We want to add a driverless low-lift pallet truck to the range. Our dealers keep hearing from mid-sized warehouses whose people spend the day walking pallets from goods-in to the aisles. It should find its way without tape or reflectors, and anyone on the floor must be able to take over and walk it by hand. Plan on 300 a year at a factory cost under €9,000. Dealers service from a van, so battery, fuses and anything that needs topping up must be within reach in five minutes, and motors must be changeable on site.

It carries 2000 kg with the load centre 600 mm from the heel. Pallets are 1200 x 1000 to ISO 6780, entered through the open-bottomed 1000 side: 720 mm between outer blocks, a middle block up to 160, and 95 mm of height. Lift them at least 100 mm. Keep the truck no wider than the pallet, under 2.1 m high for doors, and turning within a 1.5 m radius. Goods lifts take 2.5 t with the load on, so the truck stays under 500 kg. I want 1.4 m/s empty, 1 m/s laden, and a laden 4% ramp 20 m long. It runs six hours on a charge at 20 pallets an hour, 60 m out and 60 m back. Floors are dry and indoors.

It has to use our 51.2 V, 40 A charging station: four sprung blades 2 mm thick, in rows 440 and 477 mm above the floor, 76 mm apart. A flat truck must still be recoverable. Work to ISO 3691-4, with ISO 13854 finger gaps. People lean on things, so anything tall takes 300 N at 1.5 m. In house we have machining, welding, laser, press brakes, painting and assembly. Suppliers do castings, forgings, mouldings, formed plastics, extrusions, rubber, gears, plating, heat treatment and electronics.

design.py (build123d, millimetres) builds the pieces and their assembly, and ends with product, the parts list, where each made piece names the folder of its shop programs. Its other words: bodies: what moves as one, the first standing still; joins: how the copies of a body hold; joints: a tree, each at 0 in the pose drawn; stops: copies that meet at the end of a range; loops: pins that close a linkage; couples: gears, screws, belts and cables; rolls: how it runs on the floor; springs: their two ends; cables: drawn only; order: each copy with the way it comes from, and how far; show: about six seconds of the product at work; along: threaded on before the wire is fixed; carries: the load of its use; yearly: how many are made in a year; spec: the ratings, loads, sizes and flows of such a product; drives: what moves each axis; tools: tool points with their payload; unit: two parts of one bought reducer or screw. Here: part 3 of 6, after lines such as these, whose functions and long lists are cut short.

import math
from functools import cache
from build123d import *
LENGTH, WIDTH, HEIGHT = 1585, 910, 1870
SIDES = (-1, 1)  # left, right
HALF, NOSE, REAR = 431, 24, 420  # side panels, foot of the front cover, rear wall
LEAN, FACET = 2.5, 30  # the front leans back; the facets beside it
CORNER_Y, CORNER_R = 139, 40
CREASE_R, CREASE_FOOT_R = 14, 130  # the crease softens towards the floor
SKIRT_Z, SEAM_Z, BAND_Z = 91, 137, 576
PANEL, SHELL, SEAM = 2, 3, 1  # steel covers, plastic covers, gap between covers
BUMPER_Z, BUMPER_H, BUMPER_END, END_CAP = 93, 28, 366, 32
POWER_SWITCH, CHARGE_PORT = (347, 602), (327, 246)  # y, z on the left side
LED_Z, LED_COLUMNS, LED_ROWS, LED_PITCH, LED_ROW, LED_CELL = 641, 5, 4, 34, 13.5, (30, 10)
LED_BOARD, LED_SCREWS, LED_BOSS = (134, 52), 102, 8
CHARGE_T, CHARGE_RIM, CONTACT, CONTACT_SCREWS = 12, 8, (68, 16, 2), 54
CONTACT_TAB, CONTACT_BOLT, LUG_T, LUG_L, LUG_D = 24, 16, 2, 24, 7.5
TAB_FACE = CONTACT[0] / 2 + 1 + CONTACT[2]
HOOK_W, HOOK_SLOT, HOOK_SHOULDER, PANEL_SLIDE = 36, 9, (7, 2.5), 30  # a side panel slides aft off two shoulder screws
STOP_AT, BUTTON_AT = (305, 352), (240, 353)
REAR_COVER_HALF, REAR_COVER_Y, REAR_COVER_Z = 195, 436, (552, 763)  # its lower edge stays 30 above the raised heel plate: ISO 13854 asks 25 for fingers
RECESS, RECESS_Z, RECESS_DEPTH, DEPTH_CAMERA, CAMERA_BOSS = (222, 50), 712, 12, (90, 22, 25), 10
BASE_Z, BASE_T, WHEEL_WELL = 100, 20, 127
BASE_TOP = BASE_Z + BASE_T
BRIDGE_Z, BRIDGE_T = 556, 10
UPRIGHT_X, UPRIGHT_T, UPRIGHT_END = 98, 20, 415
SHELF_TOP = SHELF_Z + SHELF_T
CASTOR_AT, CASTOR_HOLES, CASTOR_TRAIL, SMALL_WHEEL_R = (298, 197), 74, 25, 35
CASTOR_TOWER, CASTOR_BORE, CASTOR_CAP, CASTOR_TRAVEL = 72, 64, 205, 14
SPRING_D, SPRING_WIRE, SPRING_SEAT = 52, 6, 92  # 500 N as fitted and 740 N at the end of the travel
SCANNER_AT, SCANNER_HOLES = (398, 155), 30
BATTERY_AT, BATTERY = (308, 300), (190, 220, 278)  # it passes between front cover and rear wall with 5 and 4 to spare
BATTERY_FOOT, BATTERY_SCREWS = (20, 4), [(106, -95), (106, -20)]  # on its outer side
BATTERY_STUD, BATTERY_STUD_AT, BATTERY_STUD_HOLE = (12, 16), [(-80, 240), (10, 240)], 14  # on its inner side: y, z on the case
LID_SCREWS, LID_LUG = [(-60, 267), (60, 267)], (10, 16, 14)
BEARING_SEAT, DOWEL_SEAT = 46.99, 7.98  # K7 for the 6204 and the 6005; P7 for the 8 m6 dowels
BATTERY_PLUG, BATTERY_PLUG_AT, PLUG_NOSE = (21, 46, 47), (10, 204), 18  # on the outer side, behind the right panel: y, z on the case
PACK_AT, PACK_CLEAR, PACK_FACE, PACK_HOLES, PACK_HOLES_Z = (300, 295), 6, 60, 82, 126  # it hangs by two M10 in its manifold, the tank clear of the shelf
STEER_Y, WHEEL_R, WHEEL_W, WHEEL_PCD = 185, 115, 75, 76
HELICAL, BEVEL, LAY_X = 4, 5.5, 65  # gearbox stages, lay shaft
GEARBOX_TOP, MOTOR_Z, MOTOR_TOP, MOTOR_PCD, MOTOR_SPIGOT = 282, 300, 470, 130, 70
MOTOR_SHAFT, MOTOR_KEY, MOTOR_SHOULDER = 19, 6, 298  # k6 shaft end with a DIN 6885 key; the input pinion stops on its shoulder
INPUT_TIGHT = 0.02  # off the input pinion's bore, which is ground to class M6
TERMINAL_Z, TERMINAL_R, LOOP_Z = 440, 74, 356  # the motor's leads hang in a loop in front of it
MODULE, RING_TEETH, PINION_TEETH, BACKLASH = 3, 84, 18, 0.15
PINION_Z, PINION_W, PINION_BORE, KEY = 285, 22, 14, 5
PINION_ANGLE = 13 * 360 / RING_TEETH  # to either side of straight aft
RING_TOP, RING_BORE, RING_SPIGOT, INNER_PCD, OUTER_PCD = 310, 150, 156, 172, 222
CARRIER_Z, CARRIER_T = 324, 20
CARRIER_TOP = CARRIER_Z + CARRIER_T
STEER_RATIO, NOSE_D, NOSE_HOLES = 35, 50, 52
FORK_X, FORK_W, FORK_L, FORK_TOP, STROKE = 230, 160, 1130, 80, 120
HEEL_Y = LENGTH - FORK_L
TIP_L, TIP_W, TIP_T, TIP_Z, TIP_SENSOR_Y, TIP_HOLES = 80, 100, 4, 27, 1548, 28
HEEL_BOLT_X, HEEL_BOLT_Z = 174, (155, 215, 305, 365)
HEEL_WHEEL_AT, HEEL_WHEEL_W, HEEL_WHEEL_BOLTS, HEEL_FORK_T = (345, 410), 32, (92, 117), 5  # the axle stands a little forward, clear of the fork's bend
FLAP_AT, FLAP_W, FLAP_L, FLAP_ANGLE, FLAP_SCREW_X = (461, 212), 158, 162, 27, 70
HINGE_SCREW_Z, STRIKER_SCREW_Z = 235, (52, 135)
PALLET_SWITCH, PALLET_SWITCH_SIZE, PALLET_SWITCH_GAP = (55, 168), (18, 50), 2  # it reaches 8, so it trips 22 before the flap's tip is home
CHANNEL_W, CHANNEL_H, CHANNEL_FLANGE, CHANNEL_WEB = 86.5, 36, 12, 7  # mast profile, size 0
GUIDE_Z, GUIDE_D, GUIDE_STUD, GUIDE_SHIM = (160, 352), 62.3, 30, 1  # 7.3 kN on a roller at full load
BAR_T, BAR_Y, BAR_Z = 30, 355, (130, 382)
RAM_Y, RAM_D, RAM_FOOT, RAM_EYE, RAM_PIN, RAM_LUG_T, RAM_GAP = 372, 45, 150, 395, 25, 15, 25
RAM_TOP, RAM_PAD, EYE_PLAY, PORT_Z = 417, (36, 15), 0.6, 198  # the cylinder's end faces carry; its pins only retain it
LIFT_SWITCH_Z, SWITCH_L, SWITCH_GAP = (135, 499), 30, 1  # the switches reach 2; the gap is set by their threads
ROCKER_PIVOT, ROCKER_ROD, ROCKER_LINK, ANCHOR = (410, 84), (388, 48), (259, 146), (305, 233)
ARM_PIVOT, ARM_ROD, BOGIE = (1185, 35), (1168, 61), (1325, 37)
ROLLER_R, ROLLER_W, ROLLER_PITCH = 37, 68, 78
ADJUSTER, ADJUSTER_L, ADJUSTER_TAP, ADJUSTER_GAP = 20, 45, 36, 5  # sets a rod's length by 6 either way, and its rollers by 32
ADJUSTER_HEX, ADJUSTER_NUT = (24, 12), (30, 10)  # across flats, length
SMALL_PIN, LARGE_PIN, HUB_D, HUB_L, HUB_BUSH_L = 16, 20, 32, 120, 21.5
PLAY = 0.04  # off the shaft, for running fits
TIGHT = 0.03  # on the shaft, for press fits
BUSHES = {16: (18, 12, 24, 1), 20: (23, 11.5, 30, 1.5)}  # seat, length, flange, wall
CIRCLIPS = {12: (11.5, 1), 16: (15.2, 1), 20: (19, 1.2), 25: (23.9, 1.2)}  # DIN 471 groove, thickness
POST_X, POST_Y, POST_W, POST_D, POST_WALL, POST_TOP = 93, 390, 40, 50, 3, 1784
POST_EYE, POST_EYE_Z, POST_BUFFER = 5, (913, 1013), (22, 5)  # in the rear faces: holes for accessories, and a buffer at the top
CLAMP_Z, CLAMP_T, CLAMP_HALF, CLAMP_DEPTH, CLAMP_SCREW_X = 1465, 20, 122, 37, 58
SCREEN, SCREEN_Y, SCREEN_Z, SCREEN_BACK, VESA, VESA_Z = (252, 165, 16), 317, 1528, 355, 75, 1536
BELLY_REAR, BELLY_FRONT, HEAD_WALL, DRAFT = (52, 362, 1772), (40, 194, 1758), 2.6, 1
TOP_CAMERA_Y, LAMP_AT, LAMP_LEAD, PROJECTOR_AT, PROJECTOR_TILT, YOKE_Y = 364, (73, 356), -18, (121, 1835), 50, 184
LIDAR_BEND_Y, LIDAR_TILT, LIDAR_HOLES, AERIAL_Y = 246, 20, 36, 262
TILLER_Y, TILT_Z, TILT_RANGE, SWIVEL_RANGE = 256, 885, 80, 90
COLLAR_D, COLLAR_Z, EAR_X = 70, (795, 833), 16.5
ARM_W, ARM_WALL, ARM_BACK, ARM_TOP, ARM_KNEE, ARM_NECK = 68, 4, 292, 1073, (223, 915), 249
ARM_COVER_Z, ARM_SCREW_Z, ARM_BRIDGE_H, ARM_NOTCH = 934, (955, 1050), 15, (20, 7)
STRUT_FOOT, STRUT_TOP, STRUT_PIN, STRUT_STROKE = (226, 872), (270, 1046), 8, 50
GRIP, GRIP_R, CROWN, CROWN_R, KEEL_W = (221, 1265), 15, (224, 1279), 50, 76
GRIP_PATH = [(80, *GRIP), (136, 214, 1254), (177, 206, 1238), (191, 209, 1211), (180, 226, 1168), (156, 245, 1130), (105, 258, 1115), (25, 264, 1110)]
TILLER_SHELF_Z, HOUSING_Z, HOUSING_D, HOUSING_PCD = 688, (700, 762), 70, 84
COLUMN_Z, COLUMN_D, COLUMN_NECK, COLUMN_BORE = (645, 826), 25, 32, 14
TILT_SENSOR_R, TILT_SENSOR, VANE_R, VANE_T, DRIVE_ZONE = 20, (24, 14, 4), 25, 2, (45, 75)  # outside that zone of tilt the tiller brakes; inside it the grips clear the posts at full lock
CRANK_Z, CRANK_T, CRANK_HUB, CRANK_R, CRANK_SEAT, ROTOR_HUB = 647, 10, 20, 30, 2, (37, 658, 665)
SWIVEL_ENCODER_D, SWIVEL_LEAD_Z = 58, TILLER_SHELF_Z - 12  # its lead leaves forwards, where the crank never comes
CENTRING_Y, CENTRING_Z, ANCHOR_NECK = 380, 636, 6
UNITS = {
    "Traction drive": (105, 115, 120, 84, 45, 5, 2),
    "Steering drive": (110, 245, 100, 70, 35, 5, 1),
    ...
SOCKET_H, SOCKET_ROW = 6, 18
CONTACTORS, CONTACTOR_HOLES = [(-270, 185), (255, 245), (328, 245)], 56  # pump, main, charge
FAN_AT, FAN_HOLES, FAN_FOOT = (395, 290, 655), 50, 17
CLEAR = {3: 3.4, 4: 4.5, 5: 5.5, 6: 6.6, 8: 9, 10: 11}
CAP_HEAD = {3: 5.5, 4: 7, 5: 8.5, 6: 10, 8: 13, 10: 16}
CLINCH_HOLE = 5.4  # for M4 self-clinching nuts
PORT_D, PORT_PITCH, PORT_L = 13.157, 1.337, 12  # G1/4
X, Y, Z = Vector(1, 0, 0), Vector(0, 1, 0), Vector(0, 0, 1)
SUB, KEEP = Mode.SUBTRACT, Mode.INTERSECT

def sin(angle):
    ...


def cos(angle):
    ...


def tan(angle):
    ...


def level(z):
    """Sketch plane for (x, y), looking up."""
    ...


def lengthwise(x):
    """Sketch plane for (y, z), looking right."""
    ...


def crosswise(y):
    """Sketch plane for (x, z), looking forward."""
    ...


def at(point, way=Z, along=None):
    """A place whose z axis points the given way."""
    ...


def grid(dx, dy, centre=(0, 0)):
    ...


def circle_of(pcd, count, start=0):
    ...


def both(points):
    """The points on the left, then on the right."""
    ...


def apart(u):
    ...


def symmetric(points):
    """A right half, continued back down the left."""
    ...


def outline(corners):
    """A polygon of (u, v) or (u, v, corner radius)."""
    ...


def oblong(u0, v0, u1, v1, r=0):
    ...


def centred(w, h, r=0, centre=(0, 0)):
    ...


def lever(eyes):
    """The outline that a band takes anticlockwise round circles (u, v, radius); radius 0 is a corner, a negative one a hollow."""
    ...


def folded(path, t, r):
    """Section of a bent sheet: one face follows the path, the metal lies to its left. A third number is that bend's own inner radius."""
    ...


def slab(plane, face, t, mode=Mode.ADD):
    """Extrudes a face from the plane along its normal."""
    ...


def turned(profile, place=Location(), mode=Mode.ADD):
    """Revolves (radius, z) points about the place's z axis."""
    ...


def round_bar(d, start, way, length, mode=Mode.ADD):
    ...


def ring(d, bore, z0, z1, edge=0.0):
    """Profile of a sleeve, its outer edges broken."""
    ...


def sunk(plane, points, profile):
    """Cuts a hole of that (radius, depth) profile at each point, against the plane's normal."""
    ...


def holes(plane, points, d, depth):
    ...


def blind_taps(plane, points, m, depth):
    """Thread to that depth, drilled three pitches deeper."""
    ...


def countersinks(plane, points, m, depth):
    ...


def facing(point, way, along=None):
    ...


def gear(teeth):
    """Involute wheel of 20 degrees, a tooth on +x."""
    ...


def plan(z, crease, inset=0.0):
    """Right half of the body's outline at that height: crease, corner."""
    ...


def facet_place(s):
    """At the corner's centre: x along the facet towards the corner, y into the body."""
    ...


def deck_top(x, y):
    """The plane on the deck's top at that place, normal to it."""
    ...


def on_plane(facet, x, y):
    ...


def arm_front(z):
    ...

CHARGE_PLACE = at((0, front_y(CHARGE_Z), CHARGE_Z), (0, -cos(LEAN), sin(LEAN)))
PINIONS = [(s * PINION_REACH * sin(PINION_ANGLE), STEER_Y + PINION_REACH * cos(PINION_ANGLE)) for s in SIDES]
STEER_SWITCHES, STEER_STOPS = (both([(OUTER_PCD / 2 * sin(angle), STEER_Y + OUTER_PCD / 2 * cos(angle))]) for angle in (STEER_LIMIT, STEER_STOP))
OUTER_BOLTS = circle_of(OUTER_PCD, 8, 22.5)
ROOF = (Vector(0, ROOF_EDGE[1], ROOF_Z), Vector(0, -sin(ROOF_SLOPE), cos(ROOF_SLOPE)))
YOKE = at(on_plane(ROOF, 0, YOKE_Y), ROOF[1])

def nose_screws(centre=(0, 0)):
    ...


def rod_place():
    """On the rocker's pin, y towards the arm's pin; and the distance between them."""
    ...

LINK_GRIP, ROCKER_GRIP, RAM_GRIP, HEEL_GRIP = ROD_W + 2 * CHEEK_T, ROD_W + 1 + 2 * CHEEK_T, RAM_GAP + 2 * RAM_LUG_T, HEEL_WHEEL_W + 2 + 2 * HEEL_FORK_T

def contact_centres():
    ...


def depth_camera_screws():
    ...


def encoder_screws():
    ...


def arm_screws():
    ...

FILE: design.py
def make_tiller_arm():
    half, foot = ARM_W / 2, COLLAR_Z[1]
    with BuildPart() as p:
        slab(level(foot), folded(symmetric([(half, 200), (half, ARM_BACK)]), ARM_WALL, ARM_WALL), ARM_TOP - foot)
        slab(lengthwise(-half), outline([(ARM_BACK, foot), (ARM_BACK, ARM_TOP), (ARM_NECK, ARM_TOP), (*ARM_KNEE, 60), (ARM_KNEE[0] - 2, foot, 36)]), ARM_W, KEEP)
        holes(lengthwise(half), [(TILLER_Y, TILT_Z)], SMALL_PIN, ARM_W)
        holes(lengthwise(half), [STRUT_TOP], DOWEL_SEAT, ARM_W)
        countersinks(lengthwise(half), arm_screws(), 4, ARM_WALL)
        countersinks(facing((-half, 0, 0), -X, -Y), [(-y, z) for y, z in arm_screws()], 4, ARM_WALL)
    return p.part


def arm_cover_place():
    """On the arm's front edge at the cover's foot, z up along the edge."""
    return at((0, arm_front(ARM_COVER_Z), ARM_COVER_Z), (0, ARM_NECK - ARM_KNEE[0], ARM_TOP - ARM_KNEE[1]))


def make_arm_cover():
    half = ARM_W / 2 - ARM_WALL - 0.2
    with BuildPart() as p:
        slab(level(0), folded([(-half, 18), (-half, 0), (half, 0), (half, 18)], PANEL, PANEL), 133)
        holes(lengthwise(half), [tuple((arm_cover_place().inverse() * Pos(0, y, z)).position)[1:] for y, z in arm_screws()], CLINCH_HOLE, 2 * half)
    return p.part


def make_arm_bridge():  # ties the arm's cheeks under the cover; its notch clears the gas spring
    half, (width, height), foot = ARM_W / 2 - ARM_WALL, ARM_NOTCH, -ARM_BRIDGE_H - SEAM / 2
    with BuildPart() as p:
        slab(crosswise(0), oblong(-half, foot, half, -SEAM / 2), -ARM_WALL)
        slab(crosswise(0), oblong(-width / 2, foot - 2 * height, width / 2, foot + height, height), -ARM_WALL, SUB)
    return p.part


def head_bolts():
    return [(s * 19, 272) for s in SIDES]


def make_arm_top():
    half = ARM_W / 2 - ARM_WALL
    with BuildPart() as p:
        slab(level(ARM_TOP), outline(symmetric([(half, ARM_NECK), (half, ARM_BACK - ARM_WALL, ARM_WALL)])), -6)
        holes(level(ARM_TOP), head_bolts(), CLEAR[8], 6)
        holes(level(ARM_TOP), [(0, 280)], 10, 6)
    return p.part


def make_tilt_pin():  # an E-clip inside each ear holds it
    end, r = ARM_W / 2, (SMALL_PIN - PLAY) / 2
    half = [(r, EAR_X - 1.55), (6, EAR_X - 1.55), (6, EAR_X - 0.2), (r, EAR_X - 0.2), (r, end - 0.5), (r - 0.5, end), (0, end)]
    with BuildPart() as p:
        turned([(x, -z) for x, z in half[::-1]] + half)
    return p.part


# ---------------------------------------------------------------- standard parts

def shank(m, length):
    return [(0, -length), (m / 2 - 0.4, -length), (m / 2, 0.4 - length)]


def hex_socket(z, across, depth):
    slab(level(z), outline(circle_of(across / cos(30), 6)), -depth, SUB)


@cache
def make_cap_screw(m, length):  # ISO 4762
    r = CAP_HEAD[m] / 2
    with BuildPart() as p:
        turned(shank(m, length) + [(m / 2, 0), (r, 0), (r, 0.9 * m), (r - 0.1 * m, m), (0, m)])
        hex_socket(m, 0.8 * m, 0.55 * m)
    return p.part


@cache
def make_button_screw(m, length):  # ISO 7380
    with BuildPart() as p:
        turned(shank(m, length) + [(m / 2, 0), (0.95 * m, 0), (0.95 * m, 0.08 * m), (0.75 * m, 0.35 * m), (0.4 * m, 0.55 * m), (0, 0.55 * m)])
        hex_socket(0.55 * m, 0.6 * m, 0.35 * m)
    return p.part


@cache
def make_countersunk_screw(m, length):  # ISO 10642
    with BuildPart() as p:
        turned(shank(m, length) + [(m / 2, -0.62 * m), (1.12 * m, 0), (0, 0)])
        hex_socket(0, 0.6 * m, 0.4 * m)
    return p.part


@cache
def make_set_screw(m, length):  # ISO 4026
    with BuildPart() as p:
        turned(shank(m, length) + [(m / 2, 0), (0, 0)])
        hex_socket(0, m / 2, m / 2)
    return p.part


@cache
def make_tapping_screw(length):  # 3.5 mm, pan head
    with BuildPart() as p:
        turned([(0, -length), (0.4, -length), (1.75, 2.8 - length), (1.75, 0), (3.3, 0), (3.3, 1.6), (2.2, 2.9), (0, 2.9)])
    return p.part


def make_shoulder_screw():  # with a locking patch on its thread
    with BuildPart() as p:
        turned([(0, -24), (5.5, -24), (6, -23.5), (6, -13), (8 - PLAY / 2, -13), (8 - PLAY / 2, 0), (12, 0), (12, 5.5), (11.5, 6), (0, 6)])
        hex_socket(6, 8, 5)
    return p.part


@cache
def make_ring(d, bore, length):  # washers, spacers, seals and bearing rings
    with BuildPart() as p:
        turned(ring(d, bore, 0, length, min(0.3, length / 5)))
    return p.part


@cache
def make_nut(across, bore, height):
    with BuildPart() as p:
        slab(level(0), outline(circle_of(across / cos(30), 6)), height)
        holes(level(height), [(0, 0)], bore, height)
    return p.part


@cache
def make_bush(d, length=None):
    seat, usual, flange, wall = BUSHES[d]
    length = length or usual
    with BuildPart() as p:
        turned([(d / 2, wall - length), (seat / 2 - 0.2, wall - length), (seat / 2, wall + 0.6 - length), (seat / 2, 0), (flange / 2, 0), (flange / 2, wall), (d / 2, wall)])
    return p.part


@cache
def make_circlip(d):
    floor, t = CIRCLIPS[d]
    with BuildPart() as p:
        round_bar(floor + 0.22 * d, (0, 0.03 * d, 0), Z, t)
        slab(level(0), oblong(-0.3 * d, -floor / 2 - 3.4, 0.3 * d, 0, 1), t)
        holes(level(t), [(0, 0)], floor, t)
        slab(level(0), oblong(-0.1 * d, -d, 0.1 * d, 0), t, SUB)
    return p.part


def make_e_clip():  # DIN 6799, groove 12
    with BuildPart() as p:
        turned(ring(23, 12, 0, 1.3))
        slab(level(0), oblong(-5.2, 0, 5.2, 12), 1.3, SUB)
    return p.part


@cache
def make_spring_pin(d, length):  # ISO 8752
    wall = 0.2 * d
    with BuildPart() as p:
        turned([(d / 2 - wall, -length), (d / 2 - wall / 2, -length), (d / 2, wall - length), (d / 2, -wall), (d / 2 - wall / 2, 0), (d / 2 - wall, 0)])
        slab(level(0), oblong(-0.06 * d, -d, 0.06 * d, 0), -length, SUB)
    return p.part


def make_dowel(d, length):  # ISO 8734; its lead is at -z
    with BuildPart() as p:
        turned([(0, -length), (d / 2 - 0.4, -length), (d / 2, 1.6 - length), (d / 2, 0, 0.6), (0, 0)])
    return p.part


def make_rod_adjuster():  # its left-hand thread is at -z
    across, length = ADJUSTER_HEX
    with BuildPart() as p:
        turned(ring(ADJUSTER, 0, -length / 2 - ADJUSTER_L, length / 2 + ADJUSTER_L, 1))
        slab(level(-length / 2), outline(circle_of(across / cos(30), 6)), length)
    return p.part


@cache
def make_clinch_nut():  # M4; its shank lies in the sheet, below z = 0
    with BuildPart() as p:
        turned([(2, -0.9), (CLINCH_HOLE / 2, -0.9), (CLINCH_HOLE / 2, 0), (3.95, 0), (3.95, 2), (2, 2)])
    return p.part


def make_lock_nut():  # ISO 7040, M8
    with BuildPart() as p:
        slab(level(0), outline(circle_of(13 / cos(30), 6)), 6.8)
        turned([(0, 6.8), (6.1, 6.8), (6.1, 8.3), (5.2, 9.2), (0, 9.2)])
        holes(level(9.2), [(0, 0)], 8, 9.2)
    return p.part


@cache
def make_grommet(d, wall):  # its flange lies on z = 0, its bead behind the wall
    with BuildPart() as p:
        turned([(d / 2 - 2, -wall - 2), (d / 2 - 0.5, -wall - 2), (d / 2 + 0.8, -wall), (d / 2, -wall), (d / 2, 0), (d / 2 + 2.5, 0), (d / 2 + 2.5, 1.5, 1), (d / 2 - 2, 1.5, 1)])
    return p.part


def make_standoff(m, across, height, stud, depth):
    with BuildPart() as p:
        slab(level(0), outline(circle_of(across / cos(30), 6)), height)
        round_bar(m, (0, 0, 0), -Z, stud)
        holes(level(height), [(0, 0)], m, depth)
    return p.part


def make_proximity_switch(d, length):  # its face at z = 0
    with BuildPart() as p:
        turned(ring(d, 0, 0, length, 0.4))
    return p.part


def make_hook_screw():  # DIN 923, M5; its shoulder stands on z = 0
    d, height = HOOK_SHOULDER
    with BuildPart() as p:
        turned(shank(5, 7) + [(2.5, 0), (d / 2, 0), (d / 2, height), (5.5, height), (5.5, height + 2.7, 0.8), (0, height + 2.7)])
        slab(level(height + 2.7), centred(12, 1.2), -1.3, SUB)
    return p.part


def make_grease_nipple():  # DIN 71412 C, M6; its head points along -x
    with BuildPart() as p:
        turned(shank(6, 5.5) + [(3, 0), (0, 0)])
        slab(level(0), centred(9, 9, 1), 12.5)
        turned([(0, 4), (2.5, 4), (2.5, 9), (3.25, 11), (2.2, 14), (0, 14)], at((0, 0, 8), -X))
    return p.part


def make_cable_lug():  # its barrel lies along y
    with BuildPart() as p:
        slab(level(0), oblong(-6, -6.5, 6, 12, 2), LUG_T)
        round_bar(LUG_D, (0, 10, LUG_D / 2), Y, LUG_L - 10)
        holes(level(LUG_T), [(0, 0)], 5.3, LUG_T)
    return p.part


# ---------------------------------------------------------------- drive unit, bought; about the steering axis

def axle_place(x=0.0):
    return at((x, 0, WHEEL_R), X)


def make_gearbox_housing():
    with BuildPart() as p:
        turned([(0, 270), (120, 270), (120, GEARBOX_TOP), (74, GEARBOX_TOP), (74, MOTOR_Z), (0, MOTOR_Z)])
        slab(level(238), lever([(0, 0, 40), (LAY_X, 0, 59)]), 32)
        slab(level(WHEEL_R), oblong(42, -40, 95, 40, 10), 124)
        turned([(0, 34), (38, 34), (38, 41), (66, 41, 4), (66, 96, 6), (44, 96), (44, 112, 5), (0, 112)], axle_place())
        slab(level(244), lever([(0, 0, 18), (LAY_X, 0, 54)]), 22, SUB)
        turned([(0, 33), (26, 33), (26, 42), (31, 42), (31, 62), (59, 62), (59, 90), (31, 90), (31, 107), (0, 107)], axle_place(), SUB)
        turned([(0, 152), (14, 152), (14, 182), (18.5, 182), (18.5, 245), (0, 245)], Pos(LAY_X, 0, 0), SUB)
        holes(level(MOTOR_Z), [(0, 0)], 34, 36)
        holes(level(MOTOR_Z), [(0, 0)], MOTOR_SPIGOT, 5)
        holes(level(GEARBOX_TOP), OUTER_BOLTS, 8, 12)
        holes(level(MOTOR_Z), circle_of(MOTOR_PCD, 4, 45), 6, 17)
    return p.part


def key_shape(d, width, over):
    return oblong(0, -width / 2, d / 2 + over, width / 2)


def make_input_pinion():  # supplied with the gearbox, to be pressed onto the motor's shaft
    r = (MOTOR_SHAFT - INPUT_TIGHT) / 2
    with BuildPart() as p:
        turned([(0, 247), (12, 247), (13, 248), (13, 266), (15, 268), (15, MOTOR_SHOULDER), (r, MOTOR_SHOULDER), (r, 271), (0, 271)])
        slab(level(271), key_shape(MOTOR_SHAFT, MOTOR_KEY, 2.8), MOTOR_SHOULDER - 271, SUB)
    return p.part


def make_lay_shaft():  # bevel pinion below, helical wheel above
    with BuildPart() as p:
        turned([(0, 157), (7.6, 157), (10 - PLAY / 2, 170), (10 - PLAY / 2, 247), (51.5, 247), (51.5, 264), (0, 264)])
    return p.part


def make_wheel_shaft():  # with its crown wheel
    r = 15 - PLAY / 2
    with BuildPart() as p:
        turned([(0, 13), (25, 13), (25, 21), (50, 21), (50, 33), (r, 33), (r, 73), (42, 73.2), (55, 75.6), (55, 88), (r, 88), (r, 106), (0, 106)], axle_place())
        holes(Plane(axle_place(33)), circle_of(WHEEL_PCD, 5), 10, 12)
    return p.part


def make_wheel_centre():
    half = WHEEL_W / 2
    with BuildPart() as p:
        turned([(25, 13), (84, 13, 6), (87, -half), (95, -half), (95, half), (87, half), (85, 21, 4), (25, 21)], axle_place())
        holes(Plane(axle_place(21)), circle_of(WHEEL_PCD, 5), CLEAR[10], 8)
    return p.part


def make_tyre():
    half = WHEEL_W / 2
    with BuildPart() as p:
        turned([(95, -half), (WHEEL_R, -half, 6), (WHEEL_R, half, 6), (95, half)], axle_place())
    return p.part


def make_motor_housing():
    z0, z1 = MOTOR_Z, MOTOR_TOP
    with BuildPart() as p:
        turned([(12, z0), (73, z0), (73, z0 + 12), (55, z0 + 12), (55, z1), (12, z1), (12, z1 - 4), (20, z1 - 4), (20, z1 - 16), (50, z1 - 16), (50, z0 + 18), (20, z0 + 18), (20, z0 + 6), (12, z0 + 6)])
        holes(level(z0 + 12), circle_of(MOTOR_PCD, 4, 45), CLEAR[6], 12)
        turned(ring(MOTOR_SPIGOT - PLAY / 2, 50, z0 - 4, z0 + 1, 0.5))
        slab(level(TERMINAL_Z), oblong(-30, -TERMINAL_R - 12, 30, -50, 3), z1 - TERMINAL_Z)  # terminal box, its glands underneath
    return p.part


def make_motor_rotor():
    r = MOTOR_SHAFT / 2
    with BuildPart() as p:
        turned([(0, 272), (r - 0.5, 272), (r, 273), (r, MOTOR_SHOULDER), (9.98, MOTOR_SHOULDER), (9.98, 335), (30, 335), (30, 440), (9.98, 440), (9.98, 520), (0, 520)])
        slab(level(274), key_shape(MOTOR_SHAFT, MOTOR_KEY, 2.5), 22)
    return p.part


def make_motor_encoder():  # through-bore type, which leaves the rotor's tail open for the anvil
    with BuildPart() as p:
        turned([(11, MOTOR_TOP + 38), (32, MOTOR_TOP + 38), (32, 530, 4), (11, 530)])
    return p.part


def make_slewing_outer_ring():
    with BuildPart() as p:
        slab(level(GEARBOX_TOP + 2).rotated((0, 0, 180 / RING_TEETH)), gear(RING_TEETH), RING_TOP - GEARBOX_TOP - 4)
        round_bar(242, (0, 0, GEARBOX_TOP), Z, RING_TOP - GEARBOX_TOP)
        turned([(0, GEARBOX_TOP), (97, GEARBOX_TOP), (97, 293), (101, 297), (97, 301), (97, RING_TOP), (0, RING_TOP)], mode=SUB)
        sunk(level(RING_TOP), OUTER_BOLTS, [(0, 0), (7, 0), (7, 9), (4.5, 9), (4.5, 28), (0, 28)])
        holes(level(RING_TOP), [(0, OUTER_PCD / 2)], 10, 20)
    return p.part


def make_slewing_inner_ring():
    spigot = (RING_SPIGOT - PLAY) / 2
    with BuildPart() as p:
        turned([(RING_BORE / 2, 286), (96.96, 286), (96.96, 293), (100.95, 297), (96.96, 301), (96.96, CARRIER_Z), (spigot, CARRIER_Z),
                (spigot, CARRIER_Z + 4.5), (spigot - 0.5, CARRIER_Z + 5), (RING_BORE / 2, CARRIER_Z + 5)])
        holes(level(CARRIER_Z), circle_of(INNER_PCD, 8, 22.5), 8, 20)
    return p.part


NOSE_END = PINION_Z + PINION_W + 5 - CARRIER_TOP


def flanged_nose(height):
    """Case of the gear motor or the encoder; its flange lies on z = 0."""
    slab(level(0), centred(NOSE_HOLES + 12, NOSE_HOLES + 12, 5), 8)
    turned([(0, NOSE_END), (NOSE_D / 2 - 1, NOSE_END), ((NOSE_D - PLAY) / 2, NOSE_END + 1), ((NOSE_D - PLAY) / 2, 0), (30, 0), (30, height, 4), (0, height)])
    slab(level(height - 24), oblong(-9, -42, 9, -28, 2), 16)  # socket
    holes(level(8), nose_screws(), CLEAR[5], 8)


def pinion_shaft(top):
    end, r = PINION_Z + 0.5 - CARRIER_TOP, (PINION_BORE - 0.01) / 2
    turned([(0, end), (r - 0.5, end), (r, end + 0.5), (r, NOSE_END - 5), (9 - PLAY / 2, NOSE_END - 5), (9 - PLAY / 2, 10), (22, 10), (22, top), (0, top)])
    slab(level(end + 2), key_shape(PINION_BORE, KEY - 0.02, 2), 17)
    holes(facing((0, 0, end), -Z), [(0, 0)], 5, 14)


def make_steering_motor_case():
    with BuildPart() as p:
        flanged_nose(175)
        turned([(0, NOSE_END), (9, NOSE_END), (9, 9.9), (24, 9.9), (24, 62), (5, 62), (5, 76), (18, 76), (18, 150), (5, 150), (5, 162), (0, 162)], mode=SUB)
    return p.part


def make_steering_output():
    with BuildPart() as p:
        pinion_shaft(48)
    return p.part


def make_steering_rotor():
    with BuildPart() as p:
        turned([(0, 48.5), (4.98, 48.5), (4.98, 78), (17.5, 78), (17.5, 148), (4.98, 148), (4.98, 161.9), (0, 161.9)])
    return p.part


def make_steering_encoder_case():
    with BuildPart() as p:
        flanged_nose(60)
        turned([(0, NOSE_END), (9, NOSE_END), (9, 9.9), (24, 9.9), (24, 14.1), (0, 14.1)], mode=SUB)
    return p.part


def make_steering_encoder_shaft():
    with BuildPart() as p:
        pinion_shaft(14)
    return p.part


# ---------------------------------------------------------------- wheels, guides and hydraulics, bought

def make_castor_plate():  # its tower, which guides the slider
    top = CASTOR_CAP + 6
    with BuildPart() as p:
        slab(level(BASE_Z), centred(CASTOR_HOLES + 20, CASTOR_HOLES + 20, 8), -5)
        turned([(0, BASE_Z), (CASTOR_TOWER / 2, BASE_Z), (CASTOR_TOWER / 2, top, 3), (0, top)])
        holes(level(CASTOR_CAP), [(0, 0)], CASTOR_BORE + PLAY, CASTOR_CAP - BASE_Z + 5)
        holes(level(top), [(0, 0)], 12.5, 6)
        holes(level(BASE_Z), grid(CASTOR_HOLES, CASTOR_HOLES), CLEAR[8], 5)
    return p.part


def make_castor_slider():  # the nut on its stem sets the wheels to the floor as the drive tyre wears
    r, rim, nut = CASTOR_BORE / 2, CASTOR_CAP - CASTOR_TRAVEL, CASTOR_CAP + 6
    with BuildPart() as p:
        turned([(0, 78), (16, 78), (16, 82), (10, 82), (10, 86), (r, 86), (r, rim), (SPRING_D / 2 + 1, rim), (SPRING_D / 2 + 1, SPRING_SEAT), (6, SPRING_SEAT), (6, nut + 16), (0, nut + 16)])
        slab(level(nut), outline(circle_of(19 / cos(30), 6)), 12)
    return p.part


def make_suspension_spring():
    with BuildPart() as p:
        turned(ring(SPRING_D, SPRING_D - 2 * SPRING_WIRE, 0, CASTOR_CAP - SPRING_SEAT))
    return p.part


def make_castor_fork():
    with BuildPart() as p:
        turned(ring(CASTOR_BORE - 2, 0, 74, 85.96, 1))
        slab(lengthwise(-7), lever([(-CASTOR_TRAIL, SMALL_WHEEL_R, 16), (26, 75, 0), (-28, 75, 0)]), 14)
        turned([(0, 77.9), (16.04, 77.9), (16.04, 82.04), (10.02, 82.04), (10.02, 86), (0, 86)], mode=SUB)
        holes(lengthwise(7), [(-CASTOR_TRAIL, SMALL_WHEEL_R)], 15 + PLAY, 14)
    return p.part


def make_castor_wheels():
    half = [(7.5, 7.2), (SMALL_WHEEL_R, 7.2, 4), (SMALL_WHEEL_R, 30, 5), (22, 30), (20, 27), (9, 27), (9, 30), (0, 30)]
    with BuildPart() as p:
        turned([(q[0], -q[1], *q[2:]) for q in half[::-1]] + half)
    return p.part


def make_heel_wheel():
    half = [(SMALL_WHEEL_R, HEEL_WHEEL_W / 2, 5), (10, HEEL_WHEEL_W / 2), (10, HEEL_WHEEL_W / 2 + 0.8), (6, HEEL_WHEEL_W / 2 + 0.8)]
    with BuildPart() as p:
        turned([(q[0], -q[1], *q[2:]) for q in half[::-1]] + half)
    return p.part


def make_load_roller():  # seats for two 6204 bearings
    end = ROLLER_W / 2
    half = [(ROLLER_R, end, 3), (24, end), (BEARING_SEAT / 2, end - 0.5), (BEARING_SEAT / 2, end - 14), (20.5, end - 14)]
    with BuildPart() as p:
        turned([(q[0], -q[1], *q[2:]) for q in half[::-1]] + half)
    return p.part


def make_guide_channel():  # its web lies on y = 0
    half, inner = CHANNEL_W / 2, CHANNEL_W / 2 - CHANNEL_FLANGE
    with BuildPart() as p:
        slab(level(BASE_TOP), outline(symmetric([(half, 0), (half, CHANNEL_H, 2), (inner, CHANNEL_H, 2), (inner, CHANNEL_WEB, 3)])), BRIDGE_Z - BASE_TOP - 1)
    return p.part


STUD_L, STUD_REACH = BAR_T + GUIDE_SHIM - 2, HEEL_BOLT_X - BAR_T / 2 - GUIDE_SHIM - UPRIGHT_X - UPRIGHT_T - CHANNEL_WEB - 0.2


def make_guide_stud():  # its shoulder at z = 0; the side roller that runs on the channel's web is one with it
    r = (GUIDE_STUD - PLAY / 2) / 2
    with BuildPart() as p:
        turned([(0, -STUD_L), (r - 1, -STUD_L), (r, 1 - STUD_L), (r, 0), (21, 0), (21, 9.96), (19, 9.96), (19, 27.04), (21, 27.04), (21, 30), (0, 30)])
        round_bar(20, (-6, 0, STUD_REACH - 10), X, 12)
        holes(facing((0, 0, -STUD_L), -Z), [(0, 0)], 10, 24)
    return p.part


def make_guide_roller():
    r = GUIDE_D / 2
    with BuildPart() as p:
        turned([(19.02, 10), (r, 10, 3), (r, 30, 3), (21.5, 30), (21.5, 27), (19.02, 27)])
    return p.part


RAM_STOP, GLAND_Z = (186, 210), (210 + STROKE, 345)
RAM_PORT, PACK_PORT = at((-42, 0, PORT_Z), -X, Z), at((66, -30, 133), X, Z)
PACK_BACK = facing((0, PACK_FACE, PACK_HOLES_Z), Y)


def make_cylinder_barrel():
    with BuildPart() as p:
        turned([(0, 177), (30, 177, 2), (30, GLAND_Z[1], 2), (RAM_D / 2, GLAND_Z[1]), (RAM_D / 2, GLAND_Z[0]), (25, GLAND_Z[0]), (25, RAM_STOP[0]), (0, RAM_STOP[0])])
        slab(lengthwise(0.3 - RAM_GAP / 2), oblong(-24, BASE_TOP, 24, 178), RAM_GAP - 0.6)
        round_bar(22, RAM_PORT.position, X, 16)
        holes(Plane(RAM_PORT), [(0, 0)], PORT_D, 18)
        holes(lengthwise(20), [(0, RAM_FOOT)], RAM_PIN + EYE_PLAY, 40)
    return p.part


def make_cylinder_ram():  # its collar meets the gland at full stroke
    r = (RAM_D - PLAY) / 2
    with BuildPart() as p:
        turned([(0, RAM_STOP[0]), (24.5, RAM_STOP[0]), (24.5, RAM_STOP[1]), (r, RAM_STOP[1]), (r, 357), (0, 357)])
        slab(lengthwise(0.3 - RAM_GAP / 2), outline([(-17, 356), (17, 356), (22, RAM_EYE, 20), (22, RAM_TOP, 6), (-22, RAM_TOP, 6), (-22, RAM_EYE, 20)]), RAM_GAP - 0.6)
        holes(lengthwise(20), [(0, RAM_EYE)], RAM_PIN + EYE_PLAY, 40)
    return p.part


def make_pack_tank():  # hangs from the manifold
    with BuildPart() as p:
        slab(level(0), centred(116, 116, 18), 86)
        slab(level(3), centred(111, 111, 15.5), 80, SUB)
        round_bar(96, (0, 0, 86), Z, 14)  # neck
        holes(level(100), [(0, 0)], 90, 20)
        round_bar(26, (-57, 0, 68), -X, 14)  # filler
    return p.part


def make_tank_clip():  # worm drive, round the tank's neck
    with BuildPart() as p:
        turned(ring(97.6, 96, 88.5, 97.5))
        slab(level(88.5), oblong(-57, -10, -48.4, 10), 9)
    return p.part


def make_pack_manifold():  # pump, check, relief and lowering valves
    with BuildPart() as p:
        slab(level(100), oblong(-54, -54, 54, PACK_FACE, 2), 52)
        blind_taps(PACK_BACK, apart(PACK_HOLES / 2), 10, 20)
        turned([(0, 15), (8, 15), (8, 50), (28, 50), (28, 86), (45, 86), (45, 100), (0, 100)])  # suction pipe, gear pump, tank spigot
        holes(level(152), [(0, 0)], 70, 8)
        round_bar(22, PACK_PORT.position, -X, 12)
        holes(Plane(PACK_PORT), [(0, 0)], PORT_D, PORT_L + 2)
        round_bar(36, (20, -54, 126), -Y, 48)
        round_bar(20, (-28, -54, 126), -Y, 26)
    return p.part


def make_pack_motor():
    with BuildPart() as p:
        turned([(0, 144), (35, 144), (35, 152), (50, 152), (50, 270, 8), (0, 270)])
        for s in SIDES:
            round_bar(10, (s * 16, -44, 240), -Y, 18)
    return p.part


def ferrule(angle):
    """Where the hose leaves an end that is bent so far towards +x."""
    return Pos(0, 0, 20) * Rot(0, angle, 0) * Pos(0, 0, 40)


def make_hose_end(angle):  # adaptor, swivel nut, bend and ferrule as one
    with BuildPart() as p:
        round_bar(PORT_D, (0, 0, 0), -Z, PORT_L)
        slab(level(0), outline(circle_of(19 / cos(30), 6)), 11)
        turned([(0, 11), (6.5, 11), (6.5, 26.5, 4), (0, 26.5)])
        turned([(0, -40), (5, -40), (5, -26), (8.5, -26), (8.5, 0), (0, 0)], ferrule(angle))
        round_bar(5, (0, 0, -PORT_L), Z, PORT_L + 22, SUB)
        holes(Plane(ferrule(angle)), [(0, 0)], 4, 40)
    return p.part


# ---------------------------------------------------------------- electrics and sensors, bought

def lid_screws(out=0):
    """Through the case's sides into the lid's lugs."""
    return [at((s * (BATTERY[0] / 2 + out), y, z), X * s) for s in SIDES for y, z in LID_SCREWS]


def make_battery_case():  # two studs enter the partition, and the foot is screwed to the shelf; the folding handle is one with it
    (w, d, h), (foot, t), (stud, reach) = BATTERY, BATTERY_FOOT, BATTERY_STUD
    with BuildPart() as p:
        slab(level(0), centred(w, d, 5), h - 3)
        slab(level(0), oblong(0, BATTERY_SCREWS[0][1] - 10, w / 2 + foot, BATTERY_SCREWS[1][1] + 10, 4), t)
        holes(level(t), BATTERY_SCREWS, CLEAR[6], t)
        for y, z in BATTERY_STUD_AT:
            turned([(0, 0), (stud / 2, 0), (stud / 2, reach - 5), (stud / 4, reach), (0, reach)], at((-w / 2, y, z), -X))
        slab(lengthwise(w / 2), centred(130, 60, 16, (0, h / 2)) - centred(114, 44, 8, (0, h / 2)), 7)
        slab(level(3), centred(w - 5, d - 5, 2.5), h - 6, SUB)
        for place in lid_screws():
            holes(Plane(place), [(0, 0)], CLEAR[4], 2.5)
        mouth = crosswise(BATTERY_PLUG_AT[0])  # power and CAN socket
        slab(mouth, plug_section(0), -BATTERY_PLUG[1])
        slab(mouth, plug_section(3), -PLUG_NOSE, SUB)
    return p.part


def plug_section(inset):
    """The battery's socket and plug; one corner is cut as a key."""
    x0, x1 = BATTERY[0] / 2 + inset, BATTERY[0] / 2 + BATTERY_PLUG[0] - inset
    z0, z1 = (BATTERY_PLUG_AT[1] + s * (BATTERY_PLUG[2] / 2 - inset) for s in SIDES)
    return outline([(x0, z0), (x1, z0), (x1, z1 - 4), (x1 - 4, z1), (x0, z1)])


def make_battery_plug():  # pulled forward, it isolates the truck
    with BuildPart() as p:
        mouth = crosswise(BATTERY_PLUG_AT[0])
        slab(mouth, plug_section(0.5), BATTERY_PLUG[1])
        slab(mouth, plug_section(3 - TIGHT / 2), 1 - PLUG_NOSE)
    return p.part


def lid_lugs(play):
    return [centred(LID_LUG[0] + play, LID_LUG[1] + play, 0, tuple(place.position)) for place in lid_screws(-2.5 - LID_LUG[0] / 2)]


def make_battery_lid():
    with BuildPart() as p:
        slab(level(BATTERY[2]), centred(*BATTERY[:2], 5), -3)
        for lug in lid_lugs(0):
            slab(level(BATTERY[2] - 3), lug, -LID_LUG[2])
        for place in lid_screws(-2.5):
            holes(Plane(place), [(0, 0)], 4, LID_LUG[0])
    return p.part


def make_cell_stack():  # sixteen prismatic cells in two tiers
    with BuildPart() as p:
        for k in range(8):
            for z in (0, 123):
                slab(level(z), centred(184, 26.8, 3, (0, 26.8 * (k - 3.5))), 121)
        slab(level(121), centred(170, 200), 2)
    return p.part


def make_battery_board():  # on its tray, which the lid presses onto the cells
    with BuildPart() as p:
        slab(level(0), centred(184, 214, 3), 28)
        slab(level(3), centred(178, 208, 3), 25, SUB)
        slab(level(3), centred(150, 110, 4), 14)
        for lug in lid_lugs(2):
            slab(level(28), lug, -LID_LUG[2] - 1, SUB)
    return p.part

def sockets(name):
    """Where the sockets lie on top of a unit, from its middle."""
    length, columns, rows = UNITS[name][2], *UNITS[name][5:]
    return [((k - (columns - 1) / 2) * length / (columns + 0.4), (row - (rows - 1) / 2) * SOCKET_ROW) for row in range(rows) for k in range(columns)]


def make_unit(name):  # a cased unit with two feet
    _, _, length, width, height, columns, rows = UNITS[name]
    with BuildPart() as p:
        slab(level(0), centred(length, width, 3), height)
        slab(level(0), centred(length + 24, 20, 3), 3)
        for centre in sockets(name):
            slab(level(height), centred(0.8 * length / (columns + 0.4), 14, 1, centre), SOCKET_H)
        for y in both([(y,) for y in range(5 + rows * SOCKET_ROW // 2, int(width / 2) - 4, 7)]):  # fins
            slab(level(height), centred(length + 2, 3.5, 0, (0, y[0])), -8, SUB)
        holes(level(3), [(s * (length / 2 + 6), 0) for s in SIDES], CLEAR[4], 3)
    return p.part


def make_contactor():
    with BuildPart() as p:
        turned([(0, 0), (22, 0), (22, 52, 3), (0, 52)])
        slab(level(0), centred(18, CONTACTOR_HOLES + 12, 5), 3)
        for s in SIDES:
            round_bar(8, (s * 12, 0, 52), Z, 12)
        holes(level(3), [(0, s * CONTACTOR_HOLES / 2) for s in SIDES], CLEAR[4], 3)
    return p.part


def make_sounder():
    with BuildPart() as p:
        turned([(0, 0), (18, 0), (18, 28, 2), (5, 28), (5, 24), (0, 24)])
        slab(level(0), centred(14, CONTACTOR_HOLES + 12, 5), 3)
        holes(level(3), [(0, s * CONTACTOR_HOLES / 2) for s in SIDES], CLEAR[4], 3)
    return p.part


def make_fan():  # the left one blows in and the right one out
    with BuildPart() as p:
        slab(level(0), centred(60, 60, 4), 25)
        holes(level(25), [(0, 0)], 57, 25)
        round_bar(26, (0, 0, 1), Z, 22)
        for k in range(7):
            slab(Plane.XY.rotated((0, 0, 360 * k / 7)).offset(4), oblong(11, -0.8, 29, 0.8), 17)
        holes(level(25), grid(FAN_HOLES, FAN_HOLES), CLEAR[4], 25)
    return p.part


def make_scanner():  # hangs from z = 0
    with BuildPart() as p:
        turned([(0, 0), (24, 0), (24, -19, 2), (22, -20), (19, -44, 3), (0, -44)])
        holes(level(0), [(0, s * SCANNER_HOLES / 2) for s in SIDES], 5, 9)
    return p.part


def make_tip_sensor():  # hangs from z = 0
    with BuildPart() as p:
        slab(level(0), centred(38, 38, 4), -19)
        turned([(0, -19), (18, -19), (16, -40, 3), (0, -40)])
        holes(level(0), grid(TIP_HOLES, TIP_HOLES), 4, 8)
    return p.part


def make_bumper():
    half = plan(SEAM_Z, CREASE_FOOT_R) + [(HALF, BUMPER_END)]
    with BuildPart() as p:
        slab(level(BUMPER_Z), folded(half[::-1] + [(-c[0], *c[1:]) for c in half], WIDTH / 2 - HALF, 0), BUMPER_H)
        fillet([e for e in p.edges() if e.bounding_box().size.Z < 0.01 and is_outer(e)], 4)
    return p.part


def is_outer(edge):
    """Whether an edge of the bumper lies on its outside."""
    x, y = abs(edge.position_at(0.5).X), edge.position_at(0.5).Y
    return x > WIDTH / 2 - 1 or y < CORNER_Y + 20 and y < max(NOSE, CORNER_Y - (HALF - x) * tan(FACET)) - 8


def make_bumper_end():
    with BuildPart() as p:
        slab(lengthwise(-BUMPER_H / 2 - 3), outline([(0, 0), (END_CAP, 0), (END_CAP, 3), (14, 3), (10, 17), (0, 17)]), BUMPER_H + 6)
        holes(level(3), [(0, END_CAP - 10)], CLEAR[4], 3)
    return p.part


def make_stop_cup():
    with BuildPart() as p:
        turned([(0, -17), (23, -17), (23, 1), (28, 1), (28, 0), (25, 0), (25, -20), (0, -20)])
        slab(level(-20), centred(30, 36, 2), -30)
    return p.part


def make_stop_head():
    with BuildPart() as p:
        turned([(0, -17), (11, -17), (11, -2), (16, -2), (16, 16, 4), (0, 17)])
    return p.part


@cache
def make_push_button(bezel):  # for a 22 mm hole
    with BuildPart() as p:
        turned([(0, -30), (9, -30), (9, -14), (11, -14), (11, 0), (bezel / 2, 0), (bezel / 2 - 1, 2), (bezel / 2 - 3, 2), (bezel / 2 - 3.5, 1), (0, 1)])
    return p.part


def make_charge_socket():  # y points up
    with BuildPart() as p:
        slab(level(0), lever([(0, 0, 33), (0, 36, 13)]), 5)
        fillet(p.edges().group_by(Axis.Z)[-1], 3)
        turned([(0, 0), (20, 0), (20, -16), (17, -16), (17, -40), (0, -40)])
    return p.part


def make_fixed_leaf():
    with BuildPart() as p:
        slab(crosswise(HEEL_Y), oblong(-FLAP_W / 2, FLAP_AT[1] + 6, FLAP_W / 2, HINGE_SCREW_Z + 10, 2), -2)
        round_bar(5, (-FLAP_W / 2, *FLAP_AT), X, FLAP_W)
        for x in (-FLAP_W / 2, FLAP_W / 2 - 40):
            slab(lengthwise(x), lever([(*FLAP_AT, 5), (HEEL_Y + 2, FLAP_AT[1] + 10, 0), (HEEL_Y + 0.5, FLAP_AT[1] + 10, 0)]), 40)
        holes(crosswise(HEEL_Y), both([(FLAP_SCREW_X, HINGE_SCREW_Z)]), CLEAR[5], 2)
    return p.part


def make_moving_leaf():  # along -y
    with BuildPart() as p:
        round_bar(10, (40.2 - FLAP_W / 2, 0, 0), X, FLAP_W - 80.4)
        slab(level(1), centred(FLAP_W - 80.4, 30, 0, (0, -18)), 2)
        slab(lengthwise(-15), lever([(0, 0, 4.5), ((FLAP_AT[0] - HEEL_Y - 2) / sin(FLAP_ANGLE), 0, 0)]), 30)  # its stop
        holes(lengthwise(FLAP_W / 2), [(0, 0)], 5 + PLAY, FLAP_W)
    return p.part


def make_depth_camera():  # its feet at z = 0
    with BuildPart() as p:
        slab(level(CAMERA_BOSS), centred(*DEPTH_CAMERA[:2], 10), -DEPTH_CAMERA[2])
        slab(level(0), centred(DEPTH_CAMERA[0] + 22, 12, 3), -2)
        holes(level(0), depth_camera_screws(), 4, 2)
    return p.part


def make_screen_case():
    w, h, t = SCREEN
    with BuildPart() as p:
        slab(crosswise(SCREEN_Y), centred(w, h, 13, (0, SCREEN_Z)), -t)
        fillet(p.edges().group_by(Axis.Y)[-1], 6)
        slab(crosswise(SCREEN_Y + t), centred(196, 92, 6, (0, VESA_Z)), SCREEN_Y + t - SCREEN_BACK)
        slab(crosswise(SCREEN_Y), centred(w - 6, h - 6, 10, (0, SCREEN_Z)), -2, SUB)
        holes(facing((0, SCREEN_BACK, 0), Y, -X), grid(VESA, VESA, (0, VESA_Z)), 4, 10)
    return p.part


def make_screen_glass():
    with BuildPart() as p:
        slab(crosswise(SCREEN_Y), centred(SCREEN[0] - 8.2, SCREEN[1] - 8.2, 9, (0, SCREEN_Z)), -2)
    return p.part


def make_post_buffer():
    width, t = POST_BUFFER
    with BuildPart() as p:
        slab(level(0), centred(width, width, 4), t)
        fillet(p.edges().group_by(Axis.Z)[-1], 2)
    return p.part


def make_rear_light():
    with BuildPart() as p:
        slab(level(0), centred(72, 8, 3.5), 2)
    return p.part


def make_head_camera():  # the lens's face at z = 0
    with BuildPart() as p:
        turned([(0, -HEAD_WALL), (7, -HEAD_WALL), (7, 0, 1), (0, 0)])
        slab(level(-HEAD_WALL), centred(28, 22, 3), -2)
        slab(level(-HEAD_WALL - 2), centred(18, 16, 1), -8)
    return p.part


def make_lidar():  # hangs from z = 0
    with BuildPart() as p:
        slab(level(0), centred(56, 56, 6), -32)
        turned([(0, -32), (26, -32), (26, -65, 25), (0, -65)])
        holes(level(0), grid(LIDAR_HOLES, LIDAR_HOLES), 3, 7)
    return p.part


def make_lamp_base():
    with BuildPart() as p:
        slab(level(0), centred(90, 33, 13), 3)
        holes(level(3), [(s * 38, 0) for s in SIDES], CLEAR[3], 3)
    return p.part


def make_lamp_lens():
    with BuildPart() as p:
        slab(level(3), centred(62, 22, 7), 8)
        fillet(p.edges().group_by(Axis.Z)[-1], 4)
        for k in range(6):  # flutes
            round_bar(4, (8 * (k - 2.5), -11, 12.2), Y, 22, SUB)
    return p.part


PROJECTOR = at((0, *PROJECTOR_AT), (0, -cos(PROJECTOR_TILT), -sin(PROJECTOR_TILT)))


def make_projector():
    y, z = PROJECTOR_AT
    with BuildPart() as p:
        turned([(0, -33), (22, -33, 16), (30, 4, 40), (30, 22, 1.5), (26, 22), (26, 19), (0, 19)], PROJECTOR)
        slab(Plane(YOKE), centred(70, 22, 3), 3)
        rise = on_plane(ROOF, 0, YOKE_Y).Z
        for s in SIDES:
            slab(lengthwise(s * 31), lever([(y, z, 8), (YOKE_Y - 10, rise, 0), (YOKE_Y + 8, rise + 2, 0), (YOKE_Y - 14, rise + 9, 0)]), s * 3)
            round_bar(11, (s * 24, y, z), X * s, 14)
            holes(facing((s * 38, y, z), X * s), [(0, 0)], 5, 3)
        holes(Plane(YOKE).offset(3), [(s * 14, 0) for s in SIDES], CLEAR[3], 3)
    return p.part


def make_projector_lens():
    with BuildPart() as p:
        turned([(0, 19), (26, 19), (26, 22), (16, 24.5, 40), (0, 25)])
    return p.part


def make_aerial():
    with BuildPart() as p:
        turned([(0, -8), (3, -8), (3, 0), (6, 0), (6, 12, 2), (0, 12)])
        turned([(0, 0), (4, 0), (4, 18), (2.5, 20), (2.5, 52, 2), (0, 52)], at((0, 0, 6), (0, -cos(32), sin(32))))
    return p.part


# ---------------------------------------------------------------- tiller parts, bought

def make_swivel_encoder():  # hangs from z = 0
    with BuildPart() as p:
        turned(ring(SWIVEL_ENCODER_D, 31 + PLAY, -22, -2, 1))
        slab(level(0), centred(84, 14, 3), -3)
        holes(level(0), [(0, 0)], 40, 2)
        holes(level(0), [(0, 0)], 31 + PLAY, 5)
        holes(level(0), [(x, 0) for x, _ in encoder_screws()], CLEAR[4], 3)
    return p.part


def rotor_screw(out):
    return at((0, -out, sum(ROTOR_HUB[1:]) / 2), -Y)


def make_swivel_rotor():  # the encoder's hollow shaft, locked to the column by a set screw
    d, z0, z1 = ROTOR_HUB
    with BuildPart() as p:
        turned([(COLUMN_D / 2, z0), (d / 2, z0), (d / 2, z1), (15.5, z1), (15.5, TILLER_SHELF_Z - 2), (COLUMN_D / 2, TILLER_SHELF_Z - 2)])
        holes(Plane(rotor_screw(d / 2)), [(0, 0)], 4, (d - COLUMN_D) / 2 + 1)
    return p.part


def make_spring_anchor(length):  # an M6 stud; the spring's hook lies in its neck, so far from the face that it stands on
    neck = ANCHOR_NECK / 2
    with BuildPart() as p:
        turned(shank(6, 9) + [(3, 0), (5, 0), (5, length - 2), (neck, length - 2), (neck, length + 2), (5, length + 2), (5, length + 6), (0, length + 6)])
        hex_socket(length + 6, 4, 3)
    return p.part


def make_tilt_sensor():  # it senses through the middle of its upper face
    length, width, t = TILT_SENSOR
    with BuildPart() as p:
        slab(level(0), centred(length, width, 3), t)
        countersinks(level(t), [(s * 8, 0) for s in SIDES], 3, t)
    return p.part


STRUT_L = math.dist(STRUT_FOOT, STRUT_TOP)
STRUT = at((0, *STRUT_TOP), (0, STRUT_FOOT[0] - STRUT_TOP[0], STRUT_FOOT[1] - STRUT_TOP[1]))


def make_strut_tube():
    with BuildPart() as p:
        turned([(0, 12), (9, 12, 3), (9, 100, 2), (4.02, 100), (4.02, 18), (0, 18)])
        slab(lengthwise(-3), lever([(0, 0, 7), (4, 13, 0), (-4, 13, 0)]), 6)
        holes(lengthwise(3), [(0, 0)], STRUT_PIN + 0.1, 6)
    return p.part


def make_strut_rod():
    with BuildPart() as p:
        round_bar(8, (0, 0, 18 + STRUT_STROKE), Z, STRUT_L - STRUT_STROKE - 27)
        slab(lengthwise(-3), lever([(-2.5, STRUT_L - 11, 0), (2.5, STRUT_L - 11, 0), (0, STRUT_L, 7)]), 6)
        holes(lengthwise(3), [(0, STRUT_L)], STRUT_PIN + 0.1, 6)
    return p.part


CRAWL_FACET, CRAWL_RECESS, CROWN_SEAM_Z, HEAD_FLANGE = ((180, 1247), (163, 1212)), (52, 26, 3), 1263, 5
LIFT_KEY, KEY_AT, KEY_WAY = (12, 30, 6), (66, 254, 1178), (0.2, 1, 0.24)


def crawl_place():
    (y0, z0), (y1, z1) = CRAWL_FACET
    return at((0, (y0 + y1) / 2, (z0 + z1) / 2), (0, z1 - z0, y0 - y1))


def key_place(s):
    """In its pocket in the rear of a wing."""
    return at((s * KEY_AT[0], *KEY_AT[1:]), (s * KEY_WAY[0], *KEY_WAY[1:]))


def make_tiller_head():  # its two shells as one solid
    y, z = CROWN
    keel = [(254, ARM_TOP), (298, ARM_TOP, 4), (298, 1110, 30), (y + CROWN_R, 1200, 60), (y + CROWN_R, z + CROWN_R, CROWN_R - 0.02), (y - CROWN_R, z + CROWN_R, CROWN_R - 0.02),
            (y - CROWN_R, 1262, 20), (*CRAWL_FACET[0], 4), (*CRAWL_FACET[1], 5)]
    wing = [(25, [(190, 1212, 8), (246, 1098, 8), (282, 1098, 10), (256, 1222, 12)]), (158, [(214, 1160, 4), (232, 1124, 6), (254, 1126, 6), (238, 1164, 6)])]
    with BuildPart() as half:
        path = Wire([Edge.make_line((25, *GRIP), GRIP_PATH[0]), Edge.make_spline([Vector(q) for q in GRIP_PATH], [X, -X])])
        sweep(lengthwise(25) * Pos(*GRIP) * Face(Wire.make_circle(GRIP_R)), path)
        add(Solid.make_loft([(lengthwise(x) * outline(corners)).outer_wire() for x, corners in wing], ruled=True))
        holes(crosswise(200), [(134, 1142)], 7, 32)
    with BuildPart() as p:
        slab(lengthwise(-KEEL_W / 2), outline(keel), KEEL_W)
        fillet([e for e in p.edges() if abs(e.center().X) > KEEL_W / 2 - 0.1 and e.center().Z > ARM_TOP + 0.5], 3)
        add([half.part, half.part.mirror(Plane.YZ)])
        holes(crosswise(y - CROWN_R - 1), both([(21, 1274)]), 7, 9)
        slab(Plane(crawl_place()), centred(*CRAWL_RECESS[:2], 8), -CRAWL_RECESS[2], SUB)
        for s in SIDES:
            slab(Plane(key_place(s)), centred(LIFT_KEY[0] + 1, LIFT_KEY[1] + 1, 4.5), LIFT_KEY[2], SUB)
        cap_seam = centred(KEEL_W, 32, 0, (0, y - CROWN_R)) - centred(KEEL_W - 2 * SEAM, 2 * (CROWN_R - SEAM), 2, (0, y))
        slab(level(CROWN_SEAM_Z), cap_seam, SEAM, SUB)
        slab(level(ARM_TOP + HEAD_FLANGE), centred(KEEL_W, 60, 0, (0, 275)) - centred(KEEL_W - 2 * SEAM, 44, 2, (0, 275)), SEAM, SUB)
        holes(facing((0, 0, ARM_TOP), -Z, -X), head_bolts(), 8, 16)
    return p.part


def make_belly_button():
    y, z = CROWN
    section = outline([(CROWN_R + 0.05, 1 - KEEL_W / 2), (CROWN_R + 8, 1 - KEEL_W / 2, 6), (CROWN_R + 13, 0, 150), (CROWN_R + 8, KEEL_W / 2 - 1, 6), (CROWN_R + 0.05, KEEL_W / 2 - 1)])
    with BuildPart() as p:
        add(Solid.revolve(Plane.XZ * section, 118, Axis.Z).moved(at((0, y, z), X, (0, cos(54), sin(54)))))
    return p.part


def make_throttle(s):
    y, z = GRIP
    x0 = KEEL_W / 2 + 0.05
    with BuildPart() as p:
        turned([(0, x0), (31, x0), (31, x0 + 9, 3), (20, x0 + 20, 15), (18, x0 + 38, 1), (0, x0 + 38)], at((0, y, z), X * s))
        for tip in ((y + 35, z + 35), (y - 33, z + 10)):
            paddle = Solid.extrude(lengthwise(s * (x0 + 5)) * lever([(y, z, 15.5), (*tip, 6)]), X * s * 32)
            add(paddle.fillet(4, [e for e in paddle.edges() if e.bounding_box().size.X < 0.1]))
        round_bar(2 * GRIP_R + 0.1, (0, y, z), X * s, 90, SUB)
    return p.part


def make_lift_key():
    with BuildPart() as p:
        slab(level(0), centred(*LIFT_KEY[:2], 4), LIFT_KEY[2])
    return p.part


# ---------------------------------------------------------------- where the copies stand; the left ones come first

HERE, OVER, ABOUT = [Location()], Rot(180, 0, 0), Rot(0, 0, 180)
DRIVE, TILLER = Pos(0, STEER_Y, 0), Pos(0, TILLER_Y, 0)
STEER_MOTOR, STEER_ENCODER = (Pos(*spot, CARRIER_TOP) for spot in PINIONS[::-1])
MESH = [Rot(0, 0, s * -PINION_ANGLE - 90) for s in SIDES]
BEZEL = at((0, REAR_COVER_Y - PANEL, RECESS_Z), Y)
FLAP = Pos(0, *FLAP_AT) * Rot(90 + FLAP_ANGLE, 0, 0)
BATTERY_PLACE, PACK = Pos(*BATTERY_AT, SHELF_TOP), Pos(-PACK_AT[0], PACK_AT[1], SHELF_TOP + PACK_CLEAR)
LED_PLACES = [facet_place(s) * at((-2 * LED_PITCH, 3.7 + LED_BOSS + SHELL - CORNER_R, 0), -Y) for s in SIDES]
CLAMPS = [Pos(0, POST_Y, CLAMP_Z) * turn for turn in (ABOUT, Location())]
BUMPER_ENDS = [at((s * HALF, BUMPER_END, BUMPER_Z + BUMPER_H / 2), X * s, Z * -s) for s in SIDES]
FANS = [at((s * FAN_AT[0], *FAN_AT[1:]), X * s) for s in SIDES]
STOPS, BUTTONS = ([deck_top(*spot) for spot in both([where])] for where in (STOP_AT, BUTTON_AT))
SWITCH_PLACE, PORT_PLACE = (at((-HALF, *spot), -X, -Y) for spot in (POWER_SWITCH, CHARGE_PORT))
LINK_EYES = (ROCKER_ROD, ARM_ROD, ROCKER_LINK, ANCHOR)
SWITCHES = {
    "Lift switch": [at((HEEL_BOLT_X, BAR_Y - SWITCH_GAP, z), -Y) for z in LIFT_SWITCH_Z],
    "Steering switch": [Pos(*spot, RING_TOP + 10 + SWITCH_GAP) for spot in STEER_SWITCHES],
    "Pallet switch": [at((PALLET_SWITCH[0], FLAP_AT[0] - PANEL / 2 - PALLET_SWITCH_GAP, PALLET_SWITCH[1]), -Y)],
}
HOSE_ENDS = {45: PACK * PACK_PORT, 90: Pos(0, RAM_Y, 0) * RAM_PORT}
CONTACTS = [CHARGE_PLACE * Pos(x, z, -CHARGE_T - CONTACT[2]) * (ABOUT if x < 0 else Location()) for x, z in contact_centres()]
CONTACT_TABS = [place * at((TAB_FACE, 0, -CONTACT_BOLT), X, Z * -math.copysign(1, x * z)) for place, (x, z) in zip(CONTACTS, contact_centres())]  # upper lugs point up, lower ones down
RODS = [Pos(s * FORK_X, 0, 0) * rod_place()[0] for s in SIDES]
ROD_PINS = [rod * at((s * LINK_GRIP / 2, y, 0), X * -s, way) for s, rod in zip(SIDES, RODS) for y, way in ((0, Y), (rod_place()[1], -Y))]
ROCKER_PINS = [at((s * (FORK_X + ROCKER_GRIP / 2), *ROCKER_PIVOT), X * -s, -Y) for s in SIDES]


def pair(x, y=0, z=0, turn=Location()):
    """Left and right; the left one turned."""
    return [Pos(-x, y, z) * turn, Pos(x, y, z)]


def flanking(x, spots=((0, 0),)):
    """To both sides of each fork's middle."""
    return [Pos(s * FORK_X + k * x, *spot) for s in SIDES for spot in spots for k in SIDES]
